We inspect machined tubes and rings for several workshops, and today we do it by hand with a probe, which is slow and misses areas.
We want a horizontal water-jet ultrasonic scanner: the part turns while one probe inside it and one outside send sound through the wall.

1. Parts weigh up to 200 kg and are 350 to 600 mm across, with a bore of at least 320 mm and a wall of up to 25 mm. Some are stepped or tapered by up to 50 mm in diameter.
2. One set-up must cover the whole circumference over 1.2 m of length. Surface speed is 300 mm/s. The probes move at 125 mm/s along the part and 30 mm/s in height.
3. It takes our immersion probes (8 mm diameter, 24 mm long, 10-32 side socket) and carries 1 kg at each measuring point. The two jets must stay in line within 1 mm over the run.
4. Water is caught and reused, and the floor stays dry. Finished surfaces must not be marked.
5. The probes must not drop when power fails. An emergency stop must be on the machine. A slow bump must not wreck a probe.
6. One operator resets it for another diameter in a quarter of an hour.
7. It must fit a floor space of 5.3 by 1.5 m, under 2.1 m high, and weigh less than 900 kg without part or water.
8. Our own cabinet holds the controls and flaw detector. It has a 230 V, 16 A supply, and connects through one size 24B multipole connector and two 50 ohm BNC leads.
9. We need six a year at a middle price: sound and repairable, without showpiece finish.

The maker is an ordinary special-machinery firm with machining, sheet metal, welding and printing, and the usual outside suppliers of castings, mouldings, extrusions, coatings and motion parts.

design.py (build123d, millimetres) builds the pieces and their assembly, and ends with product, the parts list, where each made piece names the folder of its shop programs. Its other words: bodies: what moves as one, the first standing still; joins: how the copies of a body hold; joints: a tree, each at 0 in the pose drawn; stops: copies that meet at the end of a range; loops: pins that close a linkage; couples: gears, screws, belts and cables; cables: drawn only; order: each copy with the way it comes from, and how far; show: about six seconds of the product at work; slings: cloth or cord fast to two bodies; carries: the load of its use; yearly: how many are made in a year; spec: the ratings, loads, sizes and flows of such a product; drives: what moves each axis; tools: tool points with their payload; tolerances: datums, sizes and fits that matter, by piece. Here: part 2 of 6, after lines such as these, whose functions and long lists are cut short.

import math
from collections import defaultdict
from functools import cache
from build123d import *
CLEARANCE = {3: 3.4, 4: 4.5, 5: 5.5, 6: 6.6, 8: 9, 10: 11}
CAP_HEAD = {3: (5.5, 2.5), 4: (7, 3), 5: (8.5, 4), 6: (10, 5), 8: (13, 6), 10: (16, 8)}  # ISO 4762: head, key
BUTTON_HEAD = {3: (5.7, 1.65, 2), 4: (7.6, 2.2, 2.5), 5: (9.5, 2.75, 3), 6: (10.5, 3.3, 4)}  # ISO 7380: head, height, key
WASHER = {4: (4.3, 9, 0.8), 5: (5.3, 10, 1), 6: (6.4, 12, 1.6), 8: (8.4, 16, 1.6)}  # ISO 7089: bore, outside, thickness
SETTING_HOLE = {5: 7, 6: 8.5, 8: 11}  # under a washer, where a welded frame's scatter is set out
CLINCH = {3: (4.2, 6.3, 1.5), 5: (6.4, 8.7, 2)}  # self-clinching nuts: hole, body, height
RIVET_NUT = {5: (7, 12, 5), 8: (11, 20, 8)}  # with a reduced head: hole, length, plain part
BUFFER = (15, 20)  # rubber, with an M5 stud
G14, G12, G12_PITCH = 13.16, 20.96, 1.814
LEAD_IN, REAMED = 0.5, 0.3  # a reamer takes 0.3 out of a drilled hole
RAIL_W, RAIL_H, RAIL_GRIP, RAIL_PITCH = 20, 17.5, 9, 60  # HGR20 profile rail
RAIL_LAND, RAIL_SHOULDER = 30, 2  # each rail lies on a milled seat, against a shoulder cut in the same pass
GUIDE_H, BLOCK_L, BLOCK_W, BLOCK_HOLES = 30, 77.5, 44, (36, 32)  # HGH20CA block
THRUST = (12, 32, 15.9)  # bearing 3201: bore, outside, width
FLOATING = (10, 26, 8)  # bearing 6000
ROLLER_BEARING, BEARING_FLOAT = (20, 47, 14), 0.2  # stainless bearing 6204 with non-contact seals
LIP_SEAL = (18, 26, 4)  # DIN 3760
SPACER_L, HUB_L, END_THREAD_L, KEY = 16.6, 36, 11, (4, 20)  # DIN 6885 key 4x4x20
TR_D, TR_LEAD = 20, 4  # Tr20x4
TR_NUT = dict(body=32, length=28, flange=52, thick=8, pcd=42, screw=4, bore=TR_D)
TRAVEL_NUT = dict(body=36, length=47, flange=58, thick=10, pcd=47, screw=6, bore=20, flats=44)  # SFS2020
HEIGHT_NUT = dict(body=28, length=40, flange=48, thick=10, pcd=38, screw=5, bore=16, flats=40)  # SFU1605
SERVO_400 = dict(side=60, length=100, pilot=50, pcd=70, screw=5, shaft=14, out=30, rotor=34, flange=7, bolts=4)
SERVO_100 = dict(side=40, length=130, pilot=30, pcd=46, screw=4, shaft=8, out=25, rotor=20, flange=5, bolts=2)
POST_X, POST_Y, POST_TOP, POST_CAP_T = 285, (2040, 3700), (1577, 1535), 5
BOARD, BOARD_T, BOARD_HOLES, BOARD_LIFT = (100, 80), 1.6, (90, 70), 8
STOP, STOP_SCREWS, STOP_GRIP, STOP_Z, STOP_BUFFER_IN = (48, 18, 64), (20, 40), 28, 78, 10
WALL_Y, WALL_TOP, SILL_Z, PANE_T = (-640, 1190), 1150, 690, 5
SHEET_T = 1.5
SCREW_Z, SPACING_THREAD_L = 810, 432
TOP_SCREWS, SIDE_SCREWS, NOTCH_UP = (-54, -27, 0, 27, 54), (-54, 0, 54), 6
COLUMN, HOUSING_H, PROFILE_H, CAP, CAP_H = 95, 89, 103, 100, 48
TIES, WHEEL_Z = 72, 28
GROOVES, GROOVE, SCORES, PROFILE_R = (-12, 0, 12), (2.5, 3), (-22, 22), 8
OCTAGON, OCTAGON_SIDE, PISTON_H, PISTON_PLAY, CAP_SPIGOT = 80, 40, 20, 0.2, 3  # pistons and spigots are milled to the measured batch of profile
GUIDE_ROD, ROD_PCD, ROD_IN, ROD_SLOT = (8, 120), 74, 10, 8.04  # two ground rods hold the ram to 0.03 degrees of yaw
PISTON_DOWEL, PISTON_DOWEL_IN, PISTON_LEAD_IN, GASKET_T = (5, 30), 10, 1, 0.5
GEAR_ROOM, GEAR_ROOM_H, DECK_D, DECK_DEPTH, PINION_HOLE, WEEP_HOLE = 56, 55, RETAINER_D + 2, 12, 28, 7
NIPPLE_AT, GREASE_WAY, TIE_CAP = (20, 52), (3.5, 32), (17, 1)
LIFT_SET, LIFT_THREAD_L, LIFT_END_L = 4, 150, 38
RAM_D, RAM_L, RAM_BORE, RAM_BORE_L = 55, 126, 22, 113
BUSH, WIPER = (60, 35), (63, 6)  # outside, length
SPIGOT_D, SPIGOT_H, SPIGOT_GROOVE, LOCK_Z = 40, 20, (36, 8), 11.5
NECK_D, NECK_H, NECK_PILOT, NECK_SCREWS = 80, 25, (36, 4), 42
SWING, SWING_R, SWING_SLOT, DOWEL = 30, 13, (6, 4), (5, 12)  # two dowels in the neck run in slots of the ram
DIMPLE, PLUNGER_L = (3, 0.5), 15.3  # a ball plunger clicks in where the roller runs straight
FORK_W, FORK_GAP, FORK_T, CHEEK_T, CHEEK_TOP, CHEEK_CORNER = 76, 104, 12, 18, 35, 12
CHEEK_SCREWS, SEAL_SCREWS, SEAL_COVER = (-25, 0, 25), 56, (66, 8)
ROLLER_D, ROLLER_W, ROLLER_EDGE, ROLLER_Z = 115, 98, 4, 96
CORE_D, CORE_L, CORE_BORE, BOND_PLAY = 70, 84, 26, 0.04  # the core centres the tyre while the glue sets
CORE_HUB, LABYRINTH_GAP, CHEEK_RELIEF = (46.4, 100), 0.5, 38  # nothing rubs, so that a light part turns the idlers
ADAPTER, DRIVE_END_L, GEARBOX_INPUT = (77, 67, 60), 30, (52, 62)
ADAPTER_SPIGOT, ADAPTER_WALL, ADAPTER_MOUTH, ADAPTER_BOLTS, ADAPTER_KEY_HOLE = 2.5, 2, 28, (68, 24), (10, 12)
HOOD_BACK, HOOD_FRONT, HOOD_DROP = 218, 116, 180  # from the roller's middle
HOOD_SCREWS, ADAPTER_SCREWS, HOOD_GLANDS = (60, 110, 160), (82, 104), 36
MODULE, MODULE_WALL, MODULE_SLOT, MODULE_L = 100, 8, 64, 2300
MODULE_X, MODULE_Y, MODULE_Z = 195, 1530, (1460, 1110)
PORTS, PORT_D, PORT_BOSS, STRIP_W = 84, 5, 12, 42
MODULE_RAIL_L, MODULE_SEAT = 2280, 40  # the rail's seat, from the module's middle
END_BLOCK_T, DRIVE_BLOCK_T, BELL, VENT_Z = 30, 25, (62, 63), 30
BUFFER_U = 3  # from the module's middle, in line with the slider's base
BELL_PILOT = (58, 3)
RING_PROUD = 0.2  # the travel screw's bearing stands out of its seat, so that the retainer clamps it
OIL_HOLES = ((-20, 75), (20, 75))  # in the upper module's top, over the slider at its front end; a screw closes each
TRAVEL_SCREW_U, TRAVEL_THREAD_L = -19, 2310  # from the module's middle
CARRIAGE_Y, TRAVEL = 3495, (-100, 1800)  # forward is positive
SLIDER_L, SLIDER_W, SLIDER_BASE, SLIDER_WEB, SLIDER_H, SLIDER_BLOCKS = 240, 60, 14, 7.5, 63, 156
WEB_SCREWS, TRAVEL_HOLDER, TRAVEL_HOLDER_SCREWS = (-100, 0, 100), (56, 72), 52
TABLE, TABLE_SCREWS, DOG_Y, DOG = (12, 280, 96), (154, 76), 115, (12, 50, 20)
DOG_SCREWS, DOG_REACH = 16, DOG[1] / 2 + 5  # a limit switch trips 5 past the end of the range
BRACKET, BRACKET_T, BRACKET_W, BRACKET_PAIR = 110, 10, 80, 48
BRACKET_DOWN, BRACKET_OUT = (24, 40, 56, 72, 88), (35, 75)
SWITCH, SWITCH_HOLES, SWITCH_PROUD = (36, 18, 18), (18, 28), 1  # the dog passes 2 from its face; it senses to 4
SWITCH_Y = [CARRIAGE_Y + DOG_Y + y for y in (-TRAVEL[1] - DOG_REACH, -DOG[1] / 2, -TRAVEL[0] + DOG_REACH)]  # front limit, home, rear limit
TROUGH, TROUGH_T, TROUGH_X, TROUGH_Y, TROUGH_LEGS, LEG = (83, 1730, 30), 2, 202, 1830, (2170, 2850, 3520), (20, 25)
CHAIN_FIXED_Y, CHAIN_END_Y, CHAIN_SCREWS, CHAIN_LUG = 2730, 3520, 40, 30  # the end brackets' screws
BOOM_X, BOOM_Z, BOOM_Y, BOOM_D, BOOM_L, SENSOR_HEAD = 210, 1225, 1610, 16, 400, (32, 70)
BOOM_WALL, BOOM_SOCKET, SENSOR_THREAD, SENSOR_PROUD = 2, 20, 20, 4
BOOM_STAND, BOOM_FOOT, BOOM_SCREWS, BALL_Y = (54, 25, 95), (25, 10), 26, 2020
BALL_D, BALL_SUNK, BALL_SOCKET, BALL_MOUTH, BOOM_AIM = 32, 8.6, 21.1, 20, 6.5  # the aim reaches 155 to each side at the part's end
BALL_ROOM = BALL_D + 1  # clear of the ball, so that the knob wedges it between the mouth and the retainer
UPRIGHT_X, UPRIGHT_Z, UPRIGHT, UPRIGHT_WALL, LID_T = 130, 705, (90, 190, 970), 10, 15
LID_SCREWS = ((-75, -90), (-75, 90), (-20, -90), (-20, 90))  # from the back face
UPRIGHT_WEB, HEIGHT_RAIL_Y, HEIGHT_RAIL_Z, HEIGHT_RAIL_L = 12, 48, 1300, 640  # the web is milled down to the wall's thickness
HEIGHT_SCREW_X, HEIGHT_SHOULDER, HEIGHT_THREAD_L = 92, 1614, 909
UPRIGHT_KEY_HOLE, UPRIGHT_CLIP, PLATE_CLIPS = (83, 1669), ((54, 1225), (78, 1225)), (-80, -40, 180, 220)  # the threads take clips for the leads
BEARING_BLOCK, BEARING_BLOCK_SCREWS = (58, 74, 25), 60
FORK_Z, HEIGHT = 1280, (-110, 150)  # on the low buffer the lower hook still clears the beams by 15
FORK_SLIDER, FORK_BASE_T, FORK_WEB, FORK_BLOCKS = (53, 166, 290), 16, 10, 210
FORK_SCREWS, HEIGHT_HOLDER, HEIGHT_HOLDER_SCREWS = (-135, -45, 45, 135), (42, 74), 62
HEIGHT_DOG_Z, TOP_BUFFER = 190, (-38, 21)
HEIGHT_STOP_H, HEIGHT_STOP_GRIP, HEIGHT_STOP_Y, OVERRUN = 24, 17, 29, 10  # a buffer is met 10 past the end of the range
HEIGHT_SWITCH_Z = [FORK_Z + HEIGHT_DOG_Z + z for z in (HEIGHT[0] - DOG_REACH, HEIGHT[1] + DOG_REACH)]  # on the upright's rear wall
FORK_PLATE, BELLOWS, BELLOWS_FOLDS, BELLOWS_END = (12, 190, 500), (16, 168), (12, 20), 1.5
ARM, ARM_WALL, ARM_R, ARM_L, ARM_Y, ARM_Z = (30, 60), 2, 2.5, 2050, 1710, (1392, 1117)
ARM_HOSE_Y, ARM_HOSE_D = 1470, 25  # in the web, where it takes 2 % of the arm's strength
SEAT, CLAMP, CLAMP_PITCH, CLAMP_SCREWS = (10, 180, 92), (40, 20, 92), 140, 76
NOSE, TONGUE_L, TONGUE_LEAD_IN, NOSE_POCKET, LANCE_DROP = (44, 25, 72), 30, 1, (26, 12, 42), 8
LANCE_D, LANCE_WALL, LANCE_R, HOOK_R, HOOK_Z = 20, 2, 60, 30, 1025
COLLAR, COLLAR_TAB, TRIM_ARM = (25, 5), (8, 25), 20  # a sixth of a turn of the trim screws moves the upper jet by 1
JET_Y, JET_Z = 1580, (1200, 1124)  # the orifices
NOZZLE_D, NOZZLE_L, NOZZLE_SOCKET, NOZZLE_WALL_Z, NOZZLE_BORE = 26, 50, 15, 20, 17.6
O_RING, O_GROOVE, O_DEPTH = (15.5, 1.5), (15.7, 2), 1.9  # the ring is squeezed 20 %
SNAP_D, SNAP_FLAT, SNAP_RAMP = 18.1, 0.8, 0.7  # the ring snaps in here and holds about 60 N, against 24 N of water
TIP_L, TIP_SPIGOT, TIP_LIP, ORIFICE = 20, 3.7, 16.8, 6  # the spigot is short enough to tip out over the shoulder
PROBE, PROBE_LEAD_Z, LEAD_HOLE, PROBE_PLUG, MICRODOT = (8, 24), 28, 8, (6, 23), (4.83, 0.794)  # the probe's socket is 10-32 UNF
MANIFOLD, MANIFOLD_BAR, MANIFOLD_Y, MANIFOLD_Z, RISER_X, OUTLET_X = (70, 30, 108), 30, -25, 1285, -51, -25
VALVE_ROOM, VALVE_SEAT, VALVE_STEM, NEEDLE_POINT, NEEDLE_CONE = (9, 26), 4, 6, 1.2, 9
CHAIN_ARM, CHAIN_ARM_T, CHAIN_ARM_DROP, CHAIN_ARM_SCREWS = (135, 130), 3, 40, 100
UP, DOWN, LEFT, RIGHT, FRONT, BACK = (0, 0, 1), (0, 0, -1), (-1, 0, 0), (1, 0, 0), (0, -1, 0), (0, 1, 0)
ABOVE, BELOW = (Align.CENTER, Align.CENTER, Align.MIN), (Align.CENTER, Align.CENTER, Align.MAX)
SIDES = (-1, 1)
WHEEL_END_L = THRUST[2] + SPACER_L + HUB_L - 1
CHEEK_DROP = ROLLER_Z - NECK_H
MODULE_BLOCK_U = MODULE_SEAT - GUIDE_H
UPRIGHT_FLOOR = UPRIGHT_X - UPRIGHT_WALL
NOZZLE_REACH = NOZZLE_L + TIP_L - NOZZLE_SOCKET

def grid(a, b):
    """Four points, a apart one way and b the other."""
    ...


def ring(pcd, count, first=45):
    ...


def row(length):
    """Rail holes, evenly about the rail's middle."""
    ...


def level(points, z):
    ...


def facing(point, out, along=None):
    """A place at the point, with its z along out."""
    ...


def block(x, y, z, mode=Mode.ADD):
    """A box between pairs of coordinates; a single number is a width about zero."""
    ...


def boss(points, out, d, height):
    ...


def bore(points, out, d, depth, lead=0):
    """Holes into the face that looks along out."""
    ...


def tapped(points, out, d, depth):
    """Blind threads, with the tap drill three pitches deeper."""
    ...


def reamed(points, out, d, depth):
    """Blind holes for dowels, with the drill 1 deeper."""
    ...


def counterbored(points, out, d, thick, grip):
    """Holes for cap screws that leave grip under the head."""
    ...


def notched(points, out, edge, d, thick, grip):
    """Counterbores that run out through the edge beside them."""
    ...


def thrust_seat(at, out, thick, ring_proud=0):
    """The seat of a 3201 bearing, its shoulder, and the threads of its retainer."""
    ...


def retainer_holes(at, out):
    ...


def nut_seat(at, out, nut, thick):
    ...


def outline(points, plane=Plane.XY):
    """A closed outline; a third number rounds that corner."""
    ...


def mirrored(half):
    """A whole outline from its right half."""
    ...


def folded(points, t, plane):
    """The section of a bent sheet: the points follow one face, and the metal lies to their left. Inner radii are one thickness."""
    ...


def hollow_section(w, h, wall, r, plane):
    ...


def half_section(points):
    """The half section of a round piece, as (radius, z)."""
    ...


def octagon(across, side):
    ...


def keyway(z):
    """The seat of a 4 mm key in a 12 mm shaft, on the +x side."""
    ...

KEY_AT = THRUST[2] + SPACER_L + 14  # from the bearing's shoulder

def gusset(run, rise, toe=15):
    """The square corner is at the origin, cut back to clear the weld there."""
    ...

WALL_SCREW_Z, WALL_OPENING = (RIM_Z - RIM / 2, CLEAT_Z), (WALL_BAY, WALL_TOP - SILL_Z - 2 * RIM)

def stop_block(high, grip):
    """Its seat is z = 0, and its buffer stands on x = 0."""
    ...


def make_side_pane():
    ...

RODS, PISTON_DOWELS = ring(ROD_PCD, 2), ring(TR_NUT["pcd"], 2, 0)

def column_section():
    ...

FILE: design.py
@cache
def make_column_profile():
    with BuildPart() as p:
        extrude(column_section(), PROFILE_H - 2 * GASKET_T)
    return p.part


@cache
def make_column_gasket():
    """Oil-proof gasket paper, at each end of the profile."""
    with BuildPart() as p:
        with BuildSketch():
            RectangleRounded(COLUMN, COLUMN, PROFILE_R)
            Polygon(*octagon(OCTAGON + 2 * PISTON_PLAY, OCTAGON_SIDE + PISTON_PLAY), align=None, mode=Mode.SUBTRACT)
            with Locations(*grid(TIES, TIES)):
                Circle(CLEARANCE[8] / 2, mode=Mode.SUBTRACT)
        extrude(amount=GASKET_T)
    return p.part


def piston_section():
    return outline(octagon(OCTAGON - 2 * PISTON_PLAY, OCTAGON_SIDE - PISTON_PLAY))


@cache
def make_column_cap():
    with BuildPart() as p:
        block(CAP, CAP, (0, CAP_H))
        chamfer(p.edges().filter_by(Axis.Z), 1)
        extrude(piston_section(), -CAP_SPIGOT)
        bore([(0, 0, CAP_H)], UP, RAM_D + 1, CAP_H)
        bore([(0, 0, -CAP_SPIGOT)], DOWN, *BUSH, LEAD_IN)
        bore([(0, 0, CAP_H)], UP, *WIPER, LEAD_IN)
        counterbored(level(grid(TIES, TIES), CAP_H), UP, 8, CAP_H, 40)
        reamed(level(RODS, -CAP_SPIGOT), DOWN, GUIDE_ROD[0], GUIDE_ROD[1] - ROD_IN - PROFILE_H + CAP_SPIGOT + 1)
    return p.part


@cache
def make_guide_piston():
    with BuildPart() as p:
        extrude(piston_section(), PISTON_H)
        chamfer(p.edges().group_by(Axis.Z)[-1], PISTON_LEAD_IN)
        with BuildSketch():
            with PolarLocations(ROD_PCD / 2 + ROD_SLOT, len(RODS), 45):
                SlotCenterToCenter(2 * ROD_SLOT, ROD_SLOT)
        extrude(amount=PISTON_H, mode=Mode.SUBTRACT)
        bore(level(PISTON_DOWELS, 0), DOWN, PISTON_DOWEL[0], PISTON_H)
        bore([(0, 0, PISTON_H)], UP, TR_D + 4, PISTON_H)
        bore(level(ring(TR_NUT["pcd"], 4), 0), DOWN, CLEARANCE[4], PISTON_H)
        bore(level(ring(TR_NUT["pcd"], 4), 0), DOWN, WASHER[4][1] + 1, PISTON_H - 14)
    return p.part


@cache
def make_ram():
    r, spigot, (floor, wide) = RAM_D / 2 - 0.03, SPIGOT_D / 2 - 0.025, SPIGOT_GROOVE
    groove, top = RAM_L + LOCK_Z, RAM_L + SPIGOT_H
    half_arc = SWING - math.degrees((SWING_SLOT[0] - DOWEL[0]) / 2 / SWING_R)
    with BuildPart() as p:
        revolve(half_section([(0, 0), (r, 0), (r, RAM_L - 1), (r - 1, RAM_L), (spigot, RAM_L), (spigot, groove - wide / 2), (floor / 2, groove - wide / 2),
                              (floor / 2, groove + wide / 2), (spigot, groove + wide / 2), (spigot, top - 1), (spigot - 1, top), (0, top)]), Axis.Z)
        bore([(0, 0, 0)], DOWN, RAM_BORE, RAM_BORE_L)
        nut_seat((0, 0, 0), DOWN, TR_NUT, TR_NUT["length"] + 1)
        reamed(level(PISTON_DOWELS, 0), DOWN, PISTON_DOWEL[0], PISTON_DOWEL_IN)
        bore([(0, floor / 2, groove)], BACK, *DIMPLE)
        with Locations(facing((0, floor / 2 - DIMPLE[1], groove), FRONT)):
            Cone(DIMPLE[0] / 2, 0, 0.3 * DIMPLE[0], align=ABOVE, mode=Mode.SUBTRACT)
        with BuildSketch(Plane.XY.offset(top)):
            for middle in (0, 180):
                with BuildLine(mode=Mode.PRIVATE) as arc:
                    CenterArc((0, 0), SWING_R, middle - half_arc, 2 * half_arc)
                SlotArc(arc.edge(), SWING_SLOT[0])
        extrude(amount=-SWING_SLOT[1], mode=Mode.SUBTRACT)
    return p.part


# ================================================================ roller heads
SEAL_HOLES = [(0, s * SEAL_SCREWS / 2) for s in SIDES]
SERVO_HOLES = ring(SERVO_400["pcd"], 4)
ROLLER_BACK = FORK_GAP / 2 + CHEEK_T


@cache
def make_swivel_neck():
    r, (pilot, proud) = NECK_D / 2, NECK_PILOT
    with BuildPart() as p:
        revolve(half_section([(0, 0), (r - LEAD_IN, 0), (r, LEAD_IN), (r, NECK_H), (pilot / 2 - 0.02, NECK_H), (pilot / 2 - 0.02, NECK_H + proud - LEAD_IN),
                              (pilot / 2 - LEAD_IN, NECK_H + proud), (0, NECK_H + proud)]), Axis.Z)
        bore([(0, 0, 0)], DOWN, SPIGOT_D, SPIGOT_H + 1, LEAD_IN)
        bore([(s * SWING_R, 0, NECK_H + proud) for s in SIDES], UP, DOWEL[0], NECK_H)
        tapped(level(grid(NECK_SCREWS, NECK_SCREWS), NECK_H), UP, 6, 12)
        for out in (FRONT, LEFT, RIGHT, BACK):
            bore([Vector(out) * r + Vector(0, 0, LOCK_Z)], out, 6, r)
    return p.part


@cache
def make_fork_base():
    with BuildPart() as p:
        block(FORK_W, FORK_GAP, (0, FORK_T))
        bore([(0, 0, 0)], DOWN, NECK_PILOT[0], NECK_PILOT[1] + 1, LEAD_IN)
        counterbored(level(grid(NECK_SCREWS, NECK_SCREWS), FORK_T), UP, 6, FORK_T, 5.5)
        for s in SIDES:
            tapped([(x, s * FORK_GAP / 2, NOTCH_UP) for x in CHEEK_SCREWS], (0, s, 0), 6, 15)
    return p.part


@cache
def make_cheek():
    """The origin is on the roller's axis in the inner face, and y points up."""
    x, (_, seat, wide) = FORK_W / 2, ROLLER_BEARING
    with BuildPart() as p:
        extrude(outline(mirrored([(x, -CHEEK_DROP), (x, CHEEK_TOP - CHEEK_CORNER), (x - CHEEK_CORNER, CHEEK_TOP)])), -CHEEK_T)
        bore([(0, 0, 0)], UP, seat, wide + BEARING_FLOAT, LEAD_IN)
        bore([(0, 0, 0)], UP, CHEEK_RELIEF, wide + 1)
        bore(level(SEAL_HOLES, 0), UP, 3, CHEEK_T)
        notched([(x, NOTCH_UP - CHEEK_DROP, -CHEEK_T) for x in CHEEK_SCREWS], DOWN, FRONT, 6, CHEEK_T, 11.5)
    return p.part


@cache
def make_drive_cheek():
    with BuildPart() as p:
        add(make_cheek())
        bore([(0, 0, -CHEEK_T)], DOWN, CHEEK_RELIEF, CHEEK_T, LEAD_IN)  # centres the drive
        tapped(level(grid(*ADAPTER_BOLTS), -CHEEK_T), DOWN, 4, 12)
    return p.part


@cache
def make_seal_cover():
    """With the core's hub inside it and the tyre's rim round it, it makes a labyrinth. It slips over the bearing."""
    (d, t), gap = SEAL_COVER, CORE_HUB[0] / 2 + LABYRINTH_GAP
    with BuildPart() as p:
        revolve(half_section([(gap, 0), (d / 2, 0), (d / 2, t - LEAD_IN), (d / 2 - LEAD_IN, t), (gap + LEAD_IN, t), (gap, t - LEAD_IN)]), Axis.Z)
        counterbored(level(SEAL_HOLES, t), UP, 3, t, 4.5)
    return p.part


def axle(tail):
    """Core seat, shoulders and journals; tail is the outline beyond the rear journal. The seat's knurl is rolled but isn't drawn"""
    seat, land, journal, core, gap = CORE_BORE / 2 + 0.025, CORE_BORE / 2 - LEAD_IN, ROLLER_BEARING[0] / 2, CORE_HUB[1] / 2, FORK_GAP / 2
    end = gap + ROLLER_BEARING[2]
    with BuildPart() as p:
        revolve(half_section([(0, -end), (journal - LEAD_IN, -end), (journal, LEAD_IN - end), (journal, -gap), (land - LEAD_IN, -gap), (land, LEAD_IN - gap),
                              (land, -core), (seat, 1 - core), (seat, core), (15, core), (15, core + 1.5), (land, core + 1.5), (land, gap),
                              (journal, gap), (journal, end - LEAD_IN), (journal - LEAD_IN, end), *((r, end + z) for r, z in tail)]),
                Axis.Z)
    return p.part


@cache
def make_roller_axle():
    return axle([(0, 0)])


@cache
def make_drive_axle():
    r = SERVO_400["shaft"] / 2
    return axle([(r, 0), (r, DRIVE_END_L - LEAD_IN), (r - LEAD_IN, DRIVE_END_L), (0, DRIVE_END_L)])


@cache
def make_roller_core():
    r, z, hub, end = (CORE_D - BOND_PLAY) / 2, CORE_L / 2, CORE_HUB[0] / 2, CORE_HUB[1] / 2
    with BuildPart() as p:
        revolve(half_section([(0, -end), (hub, -end), (hub, -z), (r - 1, -z), (r, 1 - z), (r, z - 1), (r - 1, z), (hub, z), (hub, end), (0, end)]), Axis.Z)
        bore([(0, 0, end)], UP, CORE_BORE, 2 * end, LEAD_IN)
    return p.part


@cache
def make_roller_tyre():
    """Turned from tube and bonded to its core."""
    r, z = ROLLER_D / 2, ROLLER_W / 2
    with BuildPart() as p:
        revolve(half_section([(CORE_D / 2, -z), (r, -z, ROLLER_EDGE), (r, z, ROLLER_EDGE), (CORE_D / 2, z)]), Axis.Z)
    return p.part


@cache
def make_drive_adapter():
    """Its spigot sits in the drive cheek, and the gearbox's pilot in its bore. It is closed on top."""
    w, h, length = ADAPTER
    with BuildPart() as p:
        block(w, (0, length), h)
        chamfer(p.edges().filter_by(Axis.Y), 2)
        boss([(0, 0, 0)], FRONT, CHEEK_RELIEF - 0.02, ADAPTER_SPIGOT)
        bore([(0, length, 0)], BACK, SERVO_400["pilot"], length - ADAPTER_WALL, LEAD_IN)
        bore([(0, length, 0)], BACK, ADAPTER_MOUTH, length + ADAPTER_SPIGOT)
        counterbored([(x, 0, z) for x, z in SERVO_HOLES], FRONT, 5, length, 52)
        bore([(x, length, z) for x, z in grid(*ADAPTER_BOLTS)], BACK, CLEARANCE[4], length)
        bore([(*ADAPTER_KEY_HOLE, -h / 2)], DOWN, 10, h / 2)  # reaches the coupling's screw, and drains its room
        for s in SIDES:
            tapped([(s * w / 2, y - ROLLER_BACK, 0) for y in ADAPTER_SCREWS], (s, 0, 0), 4, 8)
        bore([(0, y - ROLLER_BACK, -h / 2) for y in ADAPTER_SCREWS], DOWN, 4, h / 2)
    return p.part


HOOD_START, HOOD_TOP, HOOD_FLANGE_Y = ROLLER_BACK + 1, ADAPTER[1] / 2 + SHEET_T, HOOD_FRONT + 11


@cache
def make_drive_hood():
    """Top and back of the drive box. The origin is the roller's middle."""
    with BuildPart() as p:
        extrude(folded([(HOOD_BACK, -HOOD_DROP), (HOOD_BACK, HOOD_TOP), (HOOD_START, HOOD_TOP)], SHEET_T, Plane.YZ), ADAPTER[0] / 2, both=True)
    return p.part


@cache
def make_hood_side():
    corners = [(HOOD_BACK, -HOOD_DROP), (HOOD_BACK, HOOD_TOP, 2 * SHEET_T), (HOOD_START, HOOD_TOP), (HOOD_START, -HOOD_TOP),
               (HOOD_FRONT, -HOOD_TOP), (HOOD_FRONT, -HOOD_DROP)]
    with BuildPart() as p:
        extrude(outline(corners, Plane.YZ), SHEET_T / 2, both=True)
        bore([(SHEET_T / 2, y, 0) for y in ADAPTER_SCREWS], RIGHT, CLEARANCE[4], SHEET_T)
        bore([(SHEET_T / 2, HOOD_FLANGE_Y, -z) for z in HOOD_SCREWS], RIGHT, CLEARANCE[3], SHEET_T)
    return p.part


@cache
def make_drive_floor():
    x, roof, bend = ADAPTER[0] / 2, -ADAPTER[1] / 2 - SHEET_T, 2 * SHEET_T
    with BuildPart() as p:
        extrude(folded([(HOOD_START, roof), (HOOD_FRONT, roof), (HOOD_FRONT, -HOOD_DROP), (HOOD_BACK - 2, -HOOD_DROP)], SHEET_T, Plane.YZ), x - bend, both=True)
        extrude(folded(mirrored([(-x, HOOD_FRONT + 18), (-x, HOOD_FRONT)]), SHEET_T, Plane.XY.offset(10 - HOOD_DROP)), HOOD_DROP + roof - 20)
        bore([(0, y, roof) for y in ADAPTER_SCREWS], DOWN, CLEARANCE[4], SHEET_T)
        bore([(ADAPTER_KEY_HOLE[0], ROLLER_BACK + ADAPTER_KEY_HOLE[1], roof)], DOWN, WEEP_HOLE, SHEET_T)
        bore([(x, HOOD_FLANGE_Y, -z) for z in HOOD_SCREWS], RIGHT, CLINCH[3][0], 2 * x)
        bore([(s * HOOD_GLANDS / 2, HOOD_FRONT + 20, -HOOD_DROP) for s in SIDES], DOWN, 16.2, SHEET_T)
    return p.part


# ================================================================ travel modules
MODULE_RAIL_HOLES = [MODULE_L / 2 + y for y in row(MODULE_RAIL_L)]
MODULE_FEET = [(MODULE / 2 - out, y - MODULE_Y + s * BRACKET_PAIR / 2) for y in POST_Y for out in BRACKET_OUT for s in SIDES]
BOOM_HOLES = [(s * BOOM_SCREWS / 2, BALL_SUNK - BOOM_STAND[1] - BOOM_FOOT[0] / 2) for s in SIDES]
SWITCH_U = -MODULE / 2 - SWITCH_PROUD
SLIDER_HOLES = [(s * SLIDER_BLOCKS / 2 + y, z) for s in SIDES for y, z in grid(*BLOCK_HOLES)]
WEB_HOLES = [(y, s * (SLIDER_W - SLIDER_WEB) / 2) for y in WEB_SCREWS for s in SIDES]


@cache
def module_section():
    """Open toward -x, with a land for the rail and a screw port in each corner."""
    room, half = MODULE / 2 - MODULE_WALL, MODULE / 2
    with BuildSketch(Plane.XZ) as sketch:
        RectangleRounded(MODULE, MODULE, 3)
        add(outline(octagon(2 * room, 2 * (room - PORT_BOSS))), mode=Mode.SUBTRACT)
        with Locations((-half, 0)):
            Rectangle(4 * MODULE_WALL, MODULE_SLOT, mode=Mode.SUBTRACT)
        with Locations((MODULE_SEAT - RAIL_SHOULDER, 0)):
            Rectangle(MODULE_WALL, RAIL_LAND, align=(Align.MIN, Align.CENTER))
        with Locations(*grid(PORTS, PORTS)):
            Circle(PORT_D / 2, mode=Mode.SUBTRACT)
    return sketch.sketch


@cache
def module_body():
    with BuildPart() as p:
        extrude(module_section(), -MODULE_L)
        block((MODULE_SEAT - RAIL_SHOULDER, MODULE_SEAT), (0, MODULE_L), (-RAIL_W / 2, RAIL_LAND / 2), Mode.SUBTRACT)
        bore([(x, 0, z) for x, z in grid(PORTS, PORTS)], FRONT, 6, 18)
        bore([(x, MODULE_L, z) for x, z in grid(PORTS, PORTS)], BACK, 6, 18)
        bore([(MODULE / 2, y, 0) for y in MODULE_RAIL_HOLES], RIGHT, 5, MODULE / 2 - MODULE_SEAT)
        bore(level(MODULE_FEET, -MODULE / 2), DOWN, 6, MODULE_WALL)
    return p.part


@cache
def make_upper_module():
    with BuildPart() as p:
        add(module_body())
        bore([(TROUGH_X - MODULE_X, y - MODULE_Y, MODULE / 2) for y in TROUGH_LEGS], UP, 6, MODULE_WALL)
        bore([(SWITCH_U + u, y - MODULE_Y, MODULE / 2) for y in SWITCH_Y for u in SWITCH_HOLES], UP, 3, MODULE_WALL + 4)
        bore(level(OIL_HOLES, MODULE / 2), UP, 5, MODULE_WALL)
    return p.part


@cache
def make_lower_module():
    with BuildPart() as p:
        add(module_body())
        bore([(BOOM_X + x - MODULE_X, BALL_Y + y - MODULE_Y, MODULE / 2) for x, y in BOOM_HOLES], UP, 6, MODULE_WALL + PORT_BOSS)
    return p.part


def module_end(t):
    """Its inner face is y = 0, and it lies toward -y."""
    with BuildPart() as p:
        block(MODULE, (-t, 0), MODULE)
        chamfer(p.edges().filter_by(Axis.Y), 1)
        counterbored([(x, -t, z) for x, z in grid(PORTS, PORTS)], FRONT, 6, t, 16)
        tapped([(BUFFER_U, 0, 0)], BACK, 5, 10)
        tapped([(-MODULE / 2, -10, s * 14) for s in SIDES], LEFT, 4, 9)
    return p.part


@cache
def make_end_block():
    with BuildPart() as p:
        add(module_end(END_BLOCK_T))
        bore([(TRAVEL_SCREW_U, 0, 0)], BACK, FLOATING[1], 12, LEAD_IN)
        bore([(0, 0, VENT_Z)], BACK, 3.5, END_BLOCK_T)  # vent
    return p.part


@cache
def make_drive_block():
    """The boss round the bearing centres the motor's bell."""
    pilot, proud = BELL_PILOT
    face, thick = proud - DRIVE_BLOCK_T, DRIVE_BLOCK_T - RING_PROUD
    with BuildPart() as p:
        add(module_end(-face))
        boss([(TRAVEL_SCREW_U, face, 0)], FRONT, pilot - 0.02, proud - RING_PROUD)
        thrust_seat((TRAVEL_SCREW_U, -thick, 0), FRONT, thick, RING_PROUD)
        tapped([(TRAVEL_SCREW_U + x, face, z) for x, z in SERVO_HOLES], FRONT, 5, 14)
    return p.part


@cache
def make_motor_bell():
    side, length = BELL
    with BuildPart() as p:
        block(side, side, (0, length))
        chamfer(p.edges().filter_by(Axis.Z), 2)
        bore([(0, 0, length)], UP, SERVO_400["pilot"], length, LEAD_IN)
        bore([(0, 0, 0)], DOWN, BELL_PILOT[0], 12, LEAD_IN)
        bore(level(SERVO_HOLES, length), UP, CLEARANCE[5], length)
        bore([(side / 2, 0, 44)], RIGHT, 10, side / 2)  # passes the key for the coupling's screw, and no finger
    return p.part


@cache
def make_cover_strip():
    with BuildPart() as p:
        with BuildSketch():
            RectangleRounded(MODULE_L + 40, STRIP_W, 2)
        extrude(amount=SHEET_T)
        bore(level(grid(MODULE_L + 20, 28), SHEET_T), UP, CLEARANCE[4], SHEET_T)
    return p.part


@cache
def make_travel_slider():
    """Its seat on the guide blocks is x = 0; the webs pass either side of the cover strip."""
    with BuildPart() as p:
        block((-SLIDER_H, 0), SLIDER_L, SLIDER_W)
        block((-SLIDER_H, -SLIDER_BASE), SLIDER_L, SLIDER_W - 2 * SLIDER_WEB, Mode.SUBTRACT)
        counterbored([(-SLIDER_BASE, y, z) for y, z in SLIDER_HOLES], LEFT, 5, SLIDER_BASE, 7)
        tapped([(-SLIDER_H, y, z) for y, z in WEB_HOLES], LEFT, 4, 11)
        tapped([(-SLIDER_BASE / 2, SLIDER_L / 2, s * TRAVEL_HOLDER_SCREWS / 2) for s in SIDES], BACK, 5, 12)
    return p.part


@cache
def make_travel_nut_holder():
    (deep, high), t = TRAVEL_HOLDER, TRAVEL_NUT["length"]
    with BuildPart() as p:
        block((-deep, 0), (0, t), high)
        chamfer(p.edges().filter_by(Axis.Y).group_by(Axis.X)[0], 14)
        nut_seat((TRAVEL_SCREW_U - MODULE_BLOCK_U, t, 0), BACK, TRAVEL_NUT, t)
        counterbored([(-SLIDER_BASE / 2, t, s * TRAVEL_HOLDER_SCREWS / 2) for s in SIDES], BACK, 5, t, 40)
    return p.part


@cache
def make_slide_table():
    t, length, high = TABLE
    with BuildPart() as p:
        block((0, t), length, high)
        counterbored([(0, y, z) for y, z in WEB_HOLES], LEFT, 4, t, 7)
        bore([(0, y, z) for y, z in grid(*TABLE_SCREWS)], LEFT, 6, t)
        tapped([(t / 2, DOG_Y + s * DOG_SCREWS / 2, high / 2) for s in SIDES], UP, 4, 9)
    return p.part


@cache
def make_switch_dog():
    t, length, high = DOG
    with BuildPart() as p:
        block(t, length, (0, high))
        counterbored([(0, s * DOG_SCREWS / 2, high) for s in SIDES], UP, 4, high, 13)
    return p.part


@cache
def make_module_bracket():
    """The heel of the angle is the origin."""
    with BuildPart() as p:
        extrude(outline([(0, 0), (BRACKET, 0), (BRACKET, BRACKET_T), (BRACKET_T, BRACKET_T), (BRACKET_T, BRACKET), (0, BRACKET)], Plane.XZ), BRACKET_W / 2,
                both=True)
        bore([(out, s * BRACKET_PAIR / 2, 0) for out in BRACKET_OUT for s in SIDES], DOWN, SETTING_HOLE[6], BRACKET_T)
        bore([(0, s * BRACKET_PAIR / 2, down) for down in BRACKET_DOWN for s in SIDES], LEFT, SETTING_HOLE[5], BRACKET_T)
    return p.part


@cache
def make_bracket_web():
    return gusset(BRACKET - BRACKET_T, BRACKET - BRACKET_T)


TROUGH_MID = TROUGH_Y + TROUGH[1] / 2


@cache
def make_chain_trough():
    w, length, high = TROUGH
    with BuildPart() as p:
        extrude(folded(mirrored([(-w / 2, high), (-w / 2, 0)]), TROUGH_T, Plane.XZ), length / 2, both=True)
        bore([(0, y - TROUGH_MID, TROUGH_T) for y in TROUGH_LEGS], UP, CLEARANCE[6], TROUGH_T)
        bore([(s * CHAIN_SCREWS / 2, CHAIN_FIXED_Y - TROUGH_MID, TROUGH_T) for s in SIDES], UP, CLINCH[5][0], TROUGH_T)
    return p.part


@cache
def make_trough_leg():
    with BuildPart() as p:
        Cylinder(LEG[0] / 2, LEG[1], align=ABOVE)
        bore([(0, 0, LEG[1])], UP, CLEARANCE[6], LEG[1])
    return p.part


BALL_Z = BOOM_Z - MODULE_Z[1] - MODULE / 2
BALL_BACK = (0, BALL_SUNK, BALL_Z)


@cache
def make_boom_stand():
    """Holds the boom's ball between its mouth and a retainer. The origin is under the ball."""
    (w, t, h), (toe, thick) = BOOM_STAND, BOOM_FOOT
    front = BALL_SUNK - t
    with BuildPart() as p:
        block(w, (front, BALL_SUNK), (0, h))
        chamfer(p.edges().filter_by(Axis.Y).group_by(Axis.Z)[-1], 4)
        block(w, (front - toe, front), (0, thick))
        bore([BALL_BACK], BACK, BALL_MOUTH, t)
        bore([BALL_BACK], BACK, BALL_ROOM, BALL_SOCKET, LEAD_IN)
        tapped(retainer_holes(BALL_BACK, BACK), BACK, 4, 8)
        bore([(-w / 2, 0, BALL_Z)], LEFT, 8, w / 2)
        bore(level(BOOM_HOLES, thick), UP, CLEARANCE[6], thick)
    return p.part


@cache
def make_boom_rod():
    with BuildPart() as p:
        with BuildSketch():
            Circle(BOOM_D / 2)
            Circle(BOOM_D / 2 - BOOM_WALL, mode=Mode.SUBTRACT)
        extrude(amount=BOOM_L)
    return p.part


@cache
def make_sensor_head():
    d, length = SENSOR_HEAD
    with BuildPart() as p:
        revolve(half_section([(0, 0), (d / 2 - 1, 0), (d / 2, 1), (d / 2, length - 1), (d / 2 - 1, length), (0, length)]), Axis.Z)
        bore([(0, 0, length)], UP, 13, length - SENSOR_THREAD)
        bore([(0, 0, length)], UP, BOOM_D + 0.1, BOOM_SOCKET, LEAD_IN)
        bore([(0, 0, 0)], DOWN, 12, SENSOR_THREAD)  # M12x1, for the sensor
        bore([(0, 0, 0)], DOWN, 22, 3)
    return p.part


# ================================================================ upright and fork
HEIGHT_RAIL_HOLES = [(s * HEIGHT_RAIL_Y, HEIGHT_RAIL_Z + z) for s in SIDES for z in row(HEIGHT_RAIL_L)]
UPRIGHT_SCREWS = [(y, z + dz) for z in MODULE_Z for y, dz in grid(*TABLE_SCREWS)]
BEARING_BLOCK_Z = HEIGHT_SHOULDER + THRUST[2] - BEARING_BLOCK[2] / 2

HEIGHT_SCREW_U = HEIGHT_SCREW_X - UPRIGHT_X
FORK_BLOCK_HOLES = [(y + dy, z + dz) for y, z in grid(2 * HEIGHT_RAIL_Y, FORK_BLOCKS) for dz, dy in grid(*BLOCK_HOLES)]
FORK_WEB_HOLES = [(s * (FORK_SLIDER[1] - FORK_WEB) / 2, z) for s in SIDES for z in FORK_SCREWS]
CLAMP_HOLES = grid(CLAMP_PITCH, CLAMP_SCREWS)
MANIFOLD_BARS = [s * (MANIFOLD[2] - MANIFOLD_BAR) / 2 for s in SIDES]
HEIGHT_SWITCH_U = -UPRIGHT[0] - SWITCH_PROUD
HEIGHT_DOG_HOLES = [(FORK_PLATE[0] / 2, FORK_PLATE[1] / 2, HEIGHT_DOG_Z + s * DOG_SCREWS / 2) for s in SIDES]
HEIGHT_STOP_Z = FORK_Z - FORK_SLIDER[2] / 2 - HEIGHT_NUT["length"] + HEIGHT[0] - OVERRUN - BUFFER[1]
CHAIN_ARM_HOLES = [(-9, s * CHAIN_ARM_SCREWS / 2) for s in SIDES]


def upright_section():
    (deep, w, _), wall, web = UPRIGHT, UPRIGHT_WALL, UPRIGHT_WEB
    return outline([(0, -w / 2), (0, w / 2), (-deep, w / 2), (-deep, w / 2 - wall), (-web, w / 2 - wall), (-web, wall - w / 2),
                    (-deep, wall - w / 2), (-deep, -w / 2)])


@cache
def make_upright():
    """The middle of the back face's lower edge is the origin."""
    high, wall = UPRIGHT[2], UPRIGHT_WALL
    with BuildPart() as p:
        extrude(upright_section(), high, dir=UP)
        block((-UPRIGHT_WEB, -wall), 2 * HEIGHT_RAIL_Y + RAIL_W, (0, high), Mode.SUBTRACT)  # seat and shoulders of both rails
        bore([(0, y, z - UPRIGHT_Z) for y, z in HEIGHT_RAIL_HOLES], RIGHT, 5, wall)
        bore([(0, y, z - UPRIGHT_Z) for y, z in UPRIGHT_SCREWS], RIGHT, CLEARANCE[6], UPRIGHT_WEB)
        bore([(0, HEIGHT_STOP_Y, HEIGHT_STOP_Z - back - UPRIGHT_Z) for back in STOP_SCREWS], RIGHT, 5, wall)
        bore([(UPRIGHT_KEY_HOLE[0] - UPRIGHT_X, -UPRIGHT[1] / 2, UPRIGHT_KEY_HOLE[1] - UPRIGHT_Z)], FRONT, 7, wall)  # reaches the coupling's upper screw
        bore([(x - UPRIGHT_X, -UPRIGHT[1] / 2, z - UPRIGHT_Z) for x, z in UPRIGHT_CLIP], FRONT, 4, wall)
        bore([(0, s * BEARING_BLOCK_SCREWS / 2, BEARING_BLOCK_Z - UPRIGHT_Z) for s in SIDES], RIGHT, 6, wall)
        bore([(HEIGHT_SWITCH_U + u, UPRIGHT[1] / 2, z - UPRIGHT_Z) for z in HEIGHT_SWITCH_Z for u in SWITCH_HOLES], BACK, 3, wall)
        tapped(level(LID_SCREWS, high), UP, 5, 13)
        tapped(level(LID_SCREWS, 0), DOWN, 5, 13)
    return p.part


def upright_lid():
    """Its inner face is z = 0."""
    with BuildPart() as p:
        block((-UPRIGHT[0], 0), UPRIGHT[1], (0, LID_T))
        notched([(x, y, LID_T) for x, y in LID_SCREWS if y > 0], UP, BACK, 5, LID_T, 9)
        notched([(x, y, LID_T) for x, y in LID_SCREWS if y < 0], UP, FRONT, 5, LID_T, 9)
    return p.part


@cache
def make_top_plate():
    with BuildPart() as p:
        add(upright_lid())
        bore([(HEIGHT_SCREW_U, 0, LID_T)], UP, SERVO_100["pilot"], LID_T, LEAD_IN)
        bore([(HEIGHT_SCREW_U + x, y, LID_T) for x, y in ring(SERVO_100["pcd"], 2)], UP, 4, LID_T)
        bore(level(CHAIN_ARM_HOLES, LID_T), UP, 5, LID_T)
    return p.part


@cache
def make_bottom_plate():
    with BuildPart() as p:
        add(upright_lid())
        bore([(HEIGHT_SCREW_U, 0, 0)], DOWN, FLOATING[1], FLOATING[2] + 0.5, LEAD_IN)
        bore([(HEIGHT_SCREW_U, 0, 0)], DOWN, 20, 11)
        bore([(HEIGHT_SCREW_U, 0, 0)], DOWN, WEEP_HOLE, LID_T)
    return p.part


@cache
def make_height_stop():
    return stop_block(HEIGHT_STOP_H, HEIGHT_STOP_GRIP)


@cache
def make_bearing_block():
    """Its seat on the upright's floor is x = 0."""
    deep, w, t = BEARING_BLOCK
    with BuildPart() as p:
        block((-deep, 0), w, t)
        thrust_seat((HEIGHT_SCREW_X - UPRIGHT_FLOOR, 0, t / 2), UP, t)
        counterbored([(-deep, s * BEARING_BLOCK_SCREWS / 2, 0) for s in SIDES], LEFT, 6, deep, 51)
        tapped([(*TOP_BUFFER, -t / 2)], DOWN, 5, 10)
    return p.part


@cache
def make_fork_slider():
    deep, w, high = FORK_SLIDER
    with BuildPart() as p:
        block((-deep, 0), w, high)
        block((-deep, -FORK_BASE_T), w - 2 * FORK_WEB, high, Mode.SUBTRACT)
        block((-8, 0), 22, high, Mode.SUBTRACT)  # clears the ball screw
        counterbored([(-FORK_BASE_T, y, z) for y, z in FORK_BLOCK_HOLES], LEFT, 5, FORK_BASE_T, 11)
        tapped([(-deep, y, z) for y, z in FORK_WEB_HOLES], LEFT, 5, 12)
        tapped([(-FORK_BASE_T / 2, s * HEIGHT_HOLDER_SCREWS / 2, -high / 2) for s in SIDES], DOWN, 5, 12)
    return p.part


HEIGHT_NUT_U = HEIGHT_SCREW_X - UPRIGHT_FLOOR + GUIDE_H  # from the slider's seat


@cache
def make_height_nut_holder():
    (deep, w), t = HEIGHT_HOLDER, HEIGHT_NUT["length"]
    with BuildPart() as p:
        block((HEIGHT_NUT_U - deep / 2, HEIGHT_NUT_U + deep / 2), w, (-t, 0))
        nut_seat((HEIGHT_NUT_U, 0, -t), DOWN, HEIGHT_NUT, t)
        counterbored([(-FORK_BASE_T / 2, s * HEIGHT_HOLDER_SCREWS / 2, -t) for s in SIDES], DOWN, 5, t, 30)
    return p.part


@cache
def make_fork_plate():
    t, w, high = FORK_PLATE
    with BuildPart() as p:
        block((0, t), w, high)
        counterbored([(0, y, z) for y, z in FORK_WEB_HOLES], LEFT, 5, t, 6.5)
        bore([(0, y, arm - FORK_Z + z) for arm in ARM_Z for y, z in CLAMP_HOLES], LEFT, 6, t)
        counterbored([(t, MANIFOLD_Y, MANIFOLD_Z - FORK_Z + z) for z in MANIFOLD_BARS], RIGHT, 6, t, 5)
        tapped(HEIGHT_DOG_HOLES, BACK, 4, 9)
        tapped([(t / 2, -w / 2, z) for z in PLATE_CLIPS], FRONT, 4, 6)
    return p.part


@cache
def make_arm_seat():
    t, w, high = SEAT
    with BuildPart() as p:
        block((0, t), w, high)
        bore([(0, y, z) for y, z in CLAMP_HOLES], LEFT, CLEARANCE[6], t)
        bore([(0, 0, 0)], LEFT, DOWEL[0], t)
    return p.part


@cache
def make_arm_clamp():
    """Its legs end 0.5 short of the seat, so that the screws squeeze the arm."""
    deep, t, high = CLAMP
    with BuildPart() as p:
        block((-deep, -0.5), t, high)
        block((-ARM[0], 0), t, ARM[1] + 0.4, Mode.SUBTRACT)
        counterbored([(-deep, 0, s * CLAMP_SCREWS / 2) for s in SIDES], LEFT, 6, deep, ARM[0])
    return p.part


@cache
def make_probe_arm():
    with BuildPart() as p:
        extrude(hollow_section(*ARM, ARM_WALL, ARM_R, Plane.XZ), -ARM_L)
        bore([(0, TONGUE_L / 2, ARM[1] / 2)], UP, CLEARANCE[4], ARM[1])
        bore([(ARM[0] / 2, ARM_HOSE_Y, 0)], RIGHT, ARM_HOSE_D, ARM_WALL)
        bore([(ARM[0] / 2, CARRIAGE_Y - ARM_Y, 0)], RIGHT, DOWEL[0] + 0.2, ARM[0])  # for the seat's dowel
    return p.part


COLLAR_SEAT = NOSE_POCKET[1] - NOSE[1]
TRIM_Y = COLLAR_SEAT - COLLAR[1] / 2


@cache
def make_arm_nose():
    (w, length, high), (pw, deep, ph) = NOSE, NOSE_POCKET
    tongue = [side - 2 * ARM_WALL - 0.2 for side in ARM]
    with BuildPart() as p:
        with BuildSketch(Plane.XZ):
            RectangleRounded(w, high, 10)
        extrude(amount=length)
        with BuildSketch(Plane.XZ):
            RectangleRounded(*tongue, 2)
        extrude(amount=-TONGUE_L)
        chamfer(p.edges().group_by(Axis.Y)[-1], TONGUE_LEAD_IN)
        with BuildSketch(Plane.XZ.offset(length)):
            RectangleRounded(pw, ph, 4.5)
        extrude(amount=-deep, mode=Mode.SUBTRACT)
        bore([(0, deep - length, -LANCE_DROP)], FRONT, LANCE_D + 0.1, length + TONGUE_L, LEAD_IN)
        bore([(w / 2, TRIM_Y, TRIM_ARM - LANCE_DROP)], RIGHT, 4, w)
        tapped([(0, TONGUE_L / 2, tongue[1] / 2)], UP, 4, 8)
        bore([(0, TONGUE_L / 2, -tongue[1] / 2)], DOWN, 4, tongue[1] / 2 - LANCE_DROP)
        bore([(0, (deep - length) / 2, -high / 2)], DOWN, 6, high / 2 - LANCE_DROP)
    return p.part


LANCE_OUT = ARM_Y + TONGUE_L - JET_Y
UPPER_LANCE_DROP = ARM_Z[0] - LANCE_DROP - JET_Z[0] - NOZZLE_REACH
HOOK_DROP, HOOK_RISE = ARM_Z[1] - LANCE_DROP - HOOK_Z, JET_Z[1] - NOZZLE_REACH - HOOK_Z


def lance(path):
    with BuildPart() as p:
        with BuildSketch(Plane.XZ):
            Circle(LANCE_D / 2)
            Circle(LANCE_D / 2 - LANCE_WALL, mode=Mode.SUBTRACT)
        sweep(path=path)
    return p.part


@cache
def make_upper_lance():
    with BuildLine(Plane.YZ) as path:
        FilletPolyline((0, 0), (-LANCE_OUT, 0), (-LANCE_OUT, -UPPER_LANCE_DROP), radius=LANCE_R)
    return lance(path.wire())


@cache
def make_lower_lance():
    knee = 2 * HOOK_R - LANCE_OUT
    with BuildLine(Plane.YZ) as path:
        FilletPolyline((0, 0), (knee, 0), (knee, -HOOK_DROP), radius=HOOK_R)
        ThreePointArc((knee, -HOOK_DROP), (knee - HOOK_R, -HOOK_DROP - HOOK_R), (-LANCE_OUT, -HOOK_DROP))
        Line((-LANCE_OUT, -HOOK_DROP), (-LANCE_OUT, HOOK_RISE - HOOK_DROP))
    return lance(path.wire())


@cache
def make_lance_collar():
    """Welded on in a jig. It stops the lance on the floor of the nose's pocket, and its tab lies between the two trim screws."""
    (d, t), (wide, reach) = COLLAR, COLLAR_TAB
    with BuildPart() as p:
        with BuildSketch():
            Circle(d / 2)
            Rectangle(wide, reach, align=(Align.CENTER, Align.MIN))
            Circle(LANCE_D / 2 + 0.1, mode=Mode.SUBTRACT)
        extrude(amount=t)
    return p.part


@cache
def make_nozzle_body():
    """A perforated wall holds the probe and calms the water."""
    wall, thick = NOZZLE_WALL_Z, NOZZLE_WALL_Z - NOZZLE_SOCKET
    low, high = (NOZZLE_L - O_DEPTH + s * SNAP_FLAT / 2 for s in SIDES)
    with BuildPart() as p:
        Cylinder(NOZZLE_D / 2, NOZZLE_L, align=ABOVE)
        bore([(0, 0, 0)], DOWN, LANCE_D + 0.1, NOZZLE_SOCKET, LEAD_IN)
        bore([(0, 0, NOZZLE_L)], UP, NOZZLE_BORE, NOZZLE_L - wall, LEAD_IN)
        revolve(half_section([(0, low - SNAP_RAMP), (NOZZLE_BORE / 2, low - SNAP_RAMP), (SNAP_D / 2, low), (SNAP_D / 2, high),
                              (NOZZLE_BORE / 2, high + SNAP_RAMP), (0, high + SNAP_RAMP)]), Axis.Z, mode=Mode.SUBTRACT)
        bore([(0, 0, wall)], UP, PROBE[0] + 0.1, thick)
        bore(level(ring(13, 6, 30), wall), UP, 3, thick)
        bore([(NOZZLE_D / 2, 0, PROBE_LEAD_Z)], RIGHT, LEAD_HOLE, NOZZLE_D / 2)
    return p.part


@cache
def make_nozzle_tip():
    """Its O-ring seals it and snaps into the body. A knock from the side tips it out."""
    r, spigot, floor, lip = NOZZLE_D / 2, NOZZLE_BORE / 2 - 0.1, O_GROOVE[0] / 2, TIP_LIP / 2
    near, far = (s * O_GROOVE[1] / 2 - O_DEPTH for s in SIDES)
    with BuildPart() as p:
        revolve(half_section([(6, -TIP_SPIGOT), (lip - 0.3, -TIP_SPIGOT), (lip, 0.3 - TIP_SPIGOT), (lip, near), (floor, near), (floor, far),
                              (spigot, far), (spigot, 0), (r, 0), (r, 6), (6, TIP_L), (ORIFICE / 2, TIP_L), (ORIFICE / 2, TIP_L - 8)]), Axis.Z)
    return p.part


@cache
def make_manifold():
    """A riser feeds two valve rooms. The floor of each has a sharp-edged seat that leads to an outlet. Its feet are x = 0."""
    deep, t, high = MANIFOLD
    with BuildPart() as p:
        with BuildSketch(Plane.XZ):
            with Locations((-deep / 2, 0)):
                Rectangle(deep, high)
            RectangleRounded(2 * (deep - MANIFOLD_BAR), high - 2 * MANIFOLD_BAR, 8, mode=Mode.SUBTRACT)
        extrude(amount=t / 2, both=True)
        bore([(RISER_X, 0, -high / 2)], DOWN, 8.5, high - 10)
        tapped([(RISER_X, 0, -high / 2)], DOWN, G14, 7)
        bore([(-deep, 0, z) for z in MANIFOLD_BARS], LEFT, *VALVE_ROOM)
        bore([(-deep, 0, z) for z in MANIFOLD_BARS], LEFT, VALVE_SEAT, deep + OUTLET_X)
        tapped([(-deep, 0, z) for z in MANIFOLD_BARS], LEFT, G14, 9)
        tapped([(OUTLET_X, -t / 2, z) for z in MANIFOLD_BARS], FRONT, G14, 10)
        bore([(OUTLET_X, -t / 2, z) for z in MANIFOLD_BARS], FRONT, VALVE_ROOM[0], t / 2 + 3)
        tapped([(0, 0, z) for z in MANIFOLD_BARS], RIGHT, 6, 9)
    return p.part


@cache
def make_chain_arm():
    """Carries the chain's moving end. The middle of the top plate's back edge is the origin."""
    (reach, w), t = CHAIN_ARM, CHAIN_ARM_T
    tip = reach - 20
    with BuildPart() as p:
        extrude(folded([(w / 2, t), (-w / 2, t), (-w / 2, -CHAIN_ARM_DROP)], t, Plane.YZ.offset(1)), tip - 1)
        extrude(outline([(1, -CHAIN_ARM_DROP), (tip, -CHAIN_ARM_DROP), (tip, -12)], Plane.XZ), w, mode=Mode.SUBTRACT)
        block((-17, 1), (3 * t - w / 2, w / 2), (0, t))
        bore(level(CHAIN_ARM_HOLES, t), UP, CLEARANCE[5], t)
        bore([(TROUGH_X - UPRIGHT_X + s * CHAIN_SCREWS / 2, CHAIN_END_Y - CARRIAGE_Y, t) for s in SIDES], UP, CLINCH[5][0], t)
    return p.part


@cache
def make_sensor_board():
    with BuildPart() as p:
        block(*BOARD, (0, BOARD_T))
        bore(level(grid(*BOARD_HOLES), BOARD_T), UP, 3.2, BOARD_T)
    return p.part


# ================================================================ bought parts
def hexagon(across, z=0):
    with BuildSketch(Plane.XY.offset(z)) as sketch:
        RegularPolygon(across / 2, 6, major_radius=False)
    return sketch.sketch


def turned(points):
    with BuildPart() as p:
        revolve(half_section(points), Axis.Z)
    return p.part


def sleeve(inside, outside, length):
    return turned([(inside / 2, 0), (outside / 2, 0), (outside / 2, length), (inside / 2, length)])


@cache
def make_cap_screw(d, length):
    head, key = CAP_HEAD[d]
    with BuildPart() as p:
        revolve(half_section([(0, -length), (0.4 * d, -length), (d / 2, 0.1 * d - length), (d / 2, 0), (head / 2, 0), (head / 2, 0.9 * d),
                              (head / 2 - 0.1 * d, d), (0, d)]), Axis.Z)
        extrude(hexagon(key, d), -0.55 * d, mode=Mode.SUBTRACT)
    return p.part


@cache
def make_button_screw(d, length):
    head, high, key = BUTTON_HEAD[d]
    with BuildPart() as p:
        revolve(half_section([(0, -length), (0.4 * d, -length), (d / 2, 0.1 * d - length), (d / 2, 0), (head / 2, 0), (head / 2, 0.2 * high),
                              (0.38 * head, 0.7 * high), (0.65 * key, high), (0, high)]), Axis.Z)
        extrude(hexagon(key, high), -0.6 * high, mode=Mode.SUBTRACT)
    return p.part


@cache
def make_set_screw(d, length):
    with BuildPart() as p:
        revolve(half_section([(0, -length), (0.4 * d, -length), (d / 2, 0.1 * d - length), (d / 2, 0), (0, 0)]), Axis.Z)
        extrude(hexagon(d / 2), -d / 2, mode=Mode.SUBTRACT)
    return p.part


@cache
def make_nut(d, across, high):
    with BuildPart() as p:
        extrude(hexagon(across), high)
        bore([(0, 0, high)], UP, d, high)
    return p.part


@cache
def make_clinch_nut(d):
    hole, body, high = CLINCH[d]
    return turned([(d / 2, -0.9), (hole / 2, -0.9), (hole / 2, 0), (body / 2, 0), (body / 2, high), (d / 2, high)])


@cache
def make_rivet_nut(d):
    """Its head lies flush in z = 0. The bulge behind the wall isn't drawn"""
    hole, length, plain = RIVET_NUT[d]
    return turned([(d / 2, -length), (hole / 2, -length), (hole / 2, 0), (d / 2 + 0.3, 0), (d / 2 + 0.3, -plain), (d / 2, -plain)])


@cache
def make_o_ring(inside, cord):
    with BuildPart() as p:
        Torus((inside + cord) / 2, cord / 2)
    return p.part


@cache
def make_glazing_bead():
    with BuildPart() as p:
        block(*WALL_OPENING, PANE_T)
        add(make_side_pane(), mode=Mode.SUBTRACT)
    return p.part


@cache
def make_grommet(hole, inside, length):
    """Its head stands on z = 0."""
    return turned([(inside / 2, -length), (hole / 2, -length), (hole / 2, 0), (hole / 2 + 2, 0), (hole / 2 + 2, 1.5), (inside / 2, 1.5)])


@cache
def make_ring(inside, outside, length):
    """Washers, bushes, seals and lock nuts."""
    return sleeve(inside, outside, length)


@cache
def make_inner_ring(bearing, shoulder):
    return sleeve(bearing[0], shoulder, bearing[2])


@cache
def make_outer_ring(bearing, shoulder):
    """With its balls and seals, which lie 0.3 under the faces."""
    inner, outer, wide = shoulder / 2 + 0.05, bearing[1] / 2, bearing[2]
    land = outer - 0.28 * (outer - bearing[0] / 2)
    return turned([(inner, 0.3), (land, 0.3), (land, 0), (outer, 0), (outer, wide), (land, wide), (land, wide - 0.3), (inner, wide - 0.3)])


@cache
def make_lip_seal():
    lip, seat, wide = LIP_SEAL[0] / 2, LIP_SEAL[1] / 2, LIP_SEAL[2]
    return turned([(seat - 1, 0), (seat, 0), (seat, wide), (lip + 0.6, wide), (lip + 0.6, 2.2), (lip, 1.4), (lip, 0.8), (lip + 1.5, 0.8),
                   (lip + 1.5, wide - 1), (seat - 1, wide - 1)])


@cache
def make_grease_nipple():
    """The flush kind, with a funnel for the gun's point."""
    return turned([(0, -6), (3, -6), (3, 0), (2, 0), (0, -1.5)])


@cache
def make_tie_cap():
    """Its peg is pressed into the socket of an M8 screw."""
    with BuildPart() as p:
        Cylinder(TIE_CAP[0] / 2, TIE_CAP[1], align=ABOVE)
        extrude(hexagon(CAP_HEAD[8][1]), -3)
    return p.part


@cache
def make_ball_plunger():
    """Its ball is drawn pressed in."""
    with BuildPart() as p:
        revolve(half_section([(0, -PLUNGER_L), (0.4, -PLUNGER_L), (1, 0.3 - PLUNGER_L), (2.4, 0.3 - PLUNGER_L), (3, 0.9 - PLUNGER_L), (3, 0), (0, 0)]), Axis.Z)
        extrude(hexagon(3), -3, mode=Mode.SUBTRACT)
    return p.part


@cache
def make_key():
    with BuildPart() as p:
        extrude(keyway(0), KEY[0])
    return p.part


@cache
def make_pin(d, length):
    r = d / 2
    return turned([(0, 0), (r - 0.3, 0), (r, 0.3), (r, length - 0.3), (r - 0.3, length), (0, length)])


def rail_section(play):
    half = RAIL_W / 2 + play
    return outline(mirrored([(half, -play), (half, 6), (half - 2.5, 8), (half - 2.5, 11), (half, 13), (half, RAIL_H + play)]), Plane.YZ)


@cache
def make_rail(length):
    with BuildPart() as p:
        extrude(rail_section(0), length / 2, both=True)
        bore([(x, 0, RAIL_H) for x in row(length)], UP, 6, RAIL_H)
        bore([(x, 0, RAIL_H) for x in row(length)], UP, 9.5, RAIL_H - RAIL_GRIP)
    return p.part


@cache
def make_guide_block(length, holes):
    with BuildPart() as p:
        block(length - 27, BLOCK_W, (4.6, GUIDE_H))
        block(length, BLOCK_W - 1, (4.6, GUIDE_H - 1))
        extrude(rail_section(0.03), length, both=True, mode=Mode.SUBTRACT)
        bore(level(grid(*holes), GUIDE_H), UP, 5, 6)
    return p.part


def screw_shaft(d, length, end, tail):
    """A rolled screw with machined ends. The fixed bearing's shoulder is z = 0, the thread lies below it."""
    foot = [(0, -length - 9), (4.5, -length - 9), (5, -length - 8.5), (5, -length)] if tail else [(0, -length)]
    return turned([*foot, (d / 2 - 1, -length), (d / 2, 1 - length), (d / 2, -1), (d / 2 - 1, 0), (THRUST[0] / 2, 0), *end])


def keyed_screw(length, end, key, tail):
    r = THRUST[0] / 2
    with BuildPart() as p:
        add(screw_shaft(TR_D, length, [(r, end - LEAD_IN), (r - LEAD_IN, end), (0, end)], tail))
        extrude(keyway(key), KEY[0], mode=Mode.SUBTRACT)
        bore([(0, 0, end)], UP, 5, END_THREAD_L)
    return p.part


LIFT_KEY_AT = LIFT_END_L + 1 - KEY[1] / 2  # the end washer holds the key in


@cache
def make_spacing_screw():
    return keyed_screw(SPACING_THREAD_L, WHEEL_END_L, KEY_AT, True)


@cache
def make_lift_screw():
    """Its keyway runs out at the end, so that the key is pushed in after the wheel."""
    with BuildPart() as p:
        add(keyed_screw(LIFT_THREAD_L, LIFT_END_L, LIFT_KEY_AT, False))
        extrude(keyway(LIFT_END_L), KEY[0], mode=Mode.SUBTRACT)
    return p.part


LOCK_THREAD, COUPLING_AT, BALL_SCREW_END = 25, 27, 42  # from the bearing's shoulder


@cache
def make_ball_screw(d, length):
    return screw_shaft(d, length, [(THRUST[0] / 2, LOCK_THREAD), (5, LOCK_THREAD), (5, BALL_SCREW_END - LEAD_IN), (5 - LEAD_IN, BALL_SCREW_END),
                                   (0, BALL_SCREW_END)], True)


def flange_nut(nut):
    """The flange stands on z = 0, the body lies below."""
    with BuildPart() as p:
        Cylinder(nut["flange"] / 2, nut["thick"], align=ABOVE)
        block(nut.get("flats", nut["flange"] + 1), nut["flange"] + 1, (0, nut["thick"]), Mode.INTERSECT)
        Cylinder(nut["body"] / 2 - 0.02, nut["length"], align=BELOW)
        bore([(0, 0, nut["thick"])], UP, nut["bore"] + 0.06, nut["thick"] + nut["length"])
        bore(level(ring(nut["pcd"], 4), nut["thick"]), UP, CLEARANCE[nut["screw"]], nut["thick"])
    return p.part


@cache
def make_bronze_nut():
    return flange_nut(TR_NUT)


@cache
def make_lift_nut():
    with BuildPart() as p:
        add(flange_nut(TR_NUT))
        bore(level(PISTON_DOWELS, 0), DOWN, PISTON_DOWEL[0], TR_NUT["thick"])
    return p.part


@cache
def make_travel_nut():
    return flange_nut(TRAVEL_NUT)


@cache
def make_height_nut():
    return flange_nut(HEIGHT_NUT)
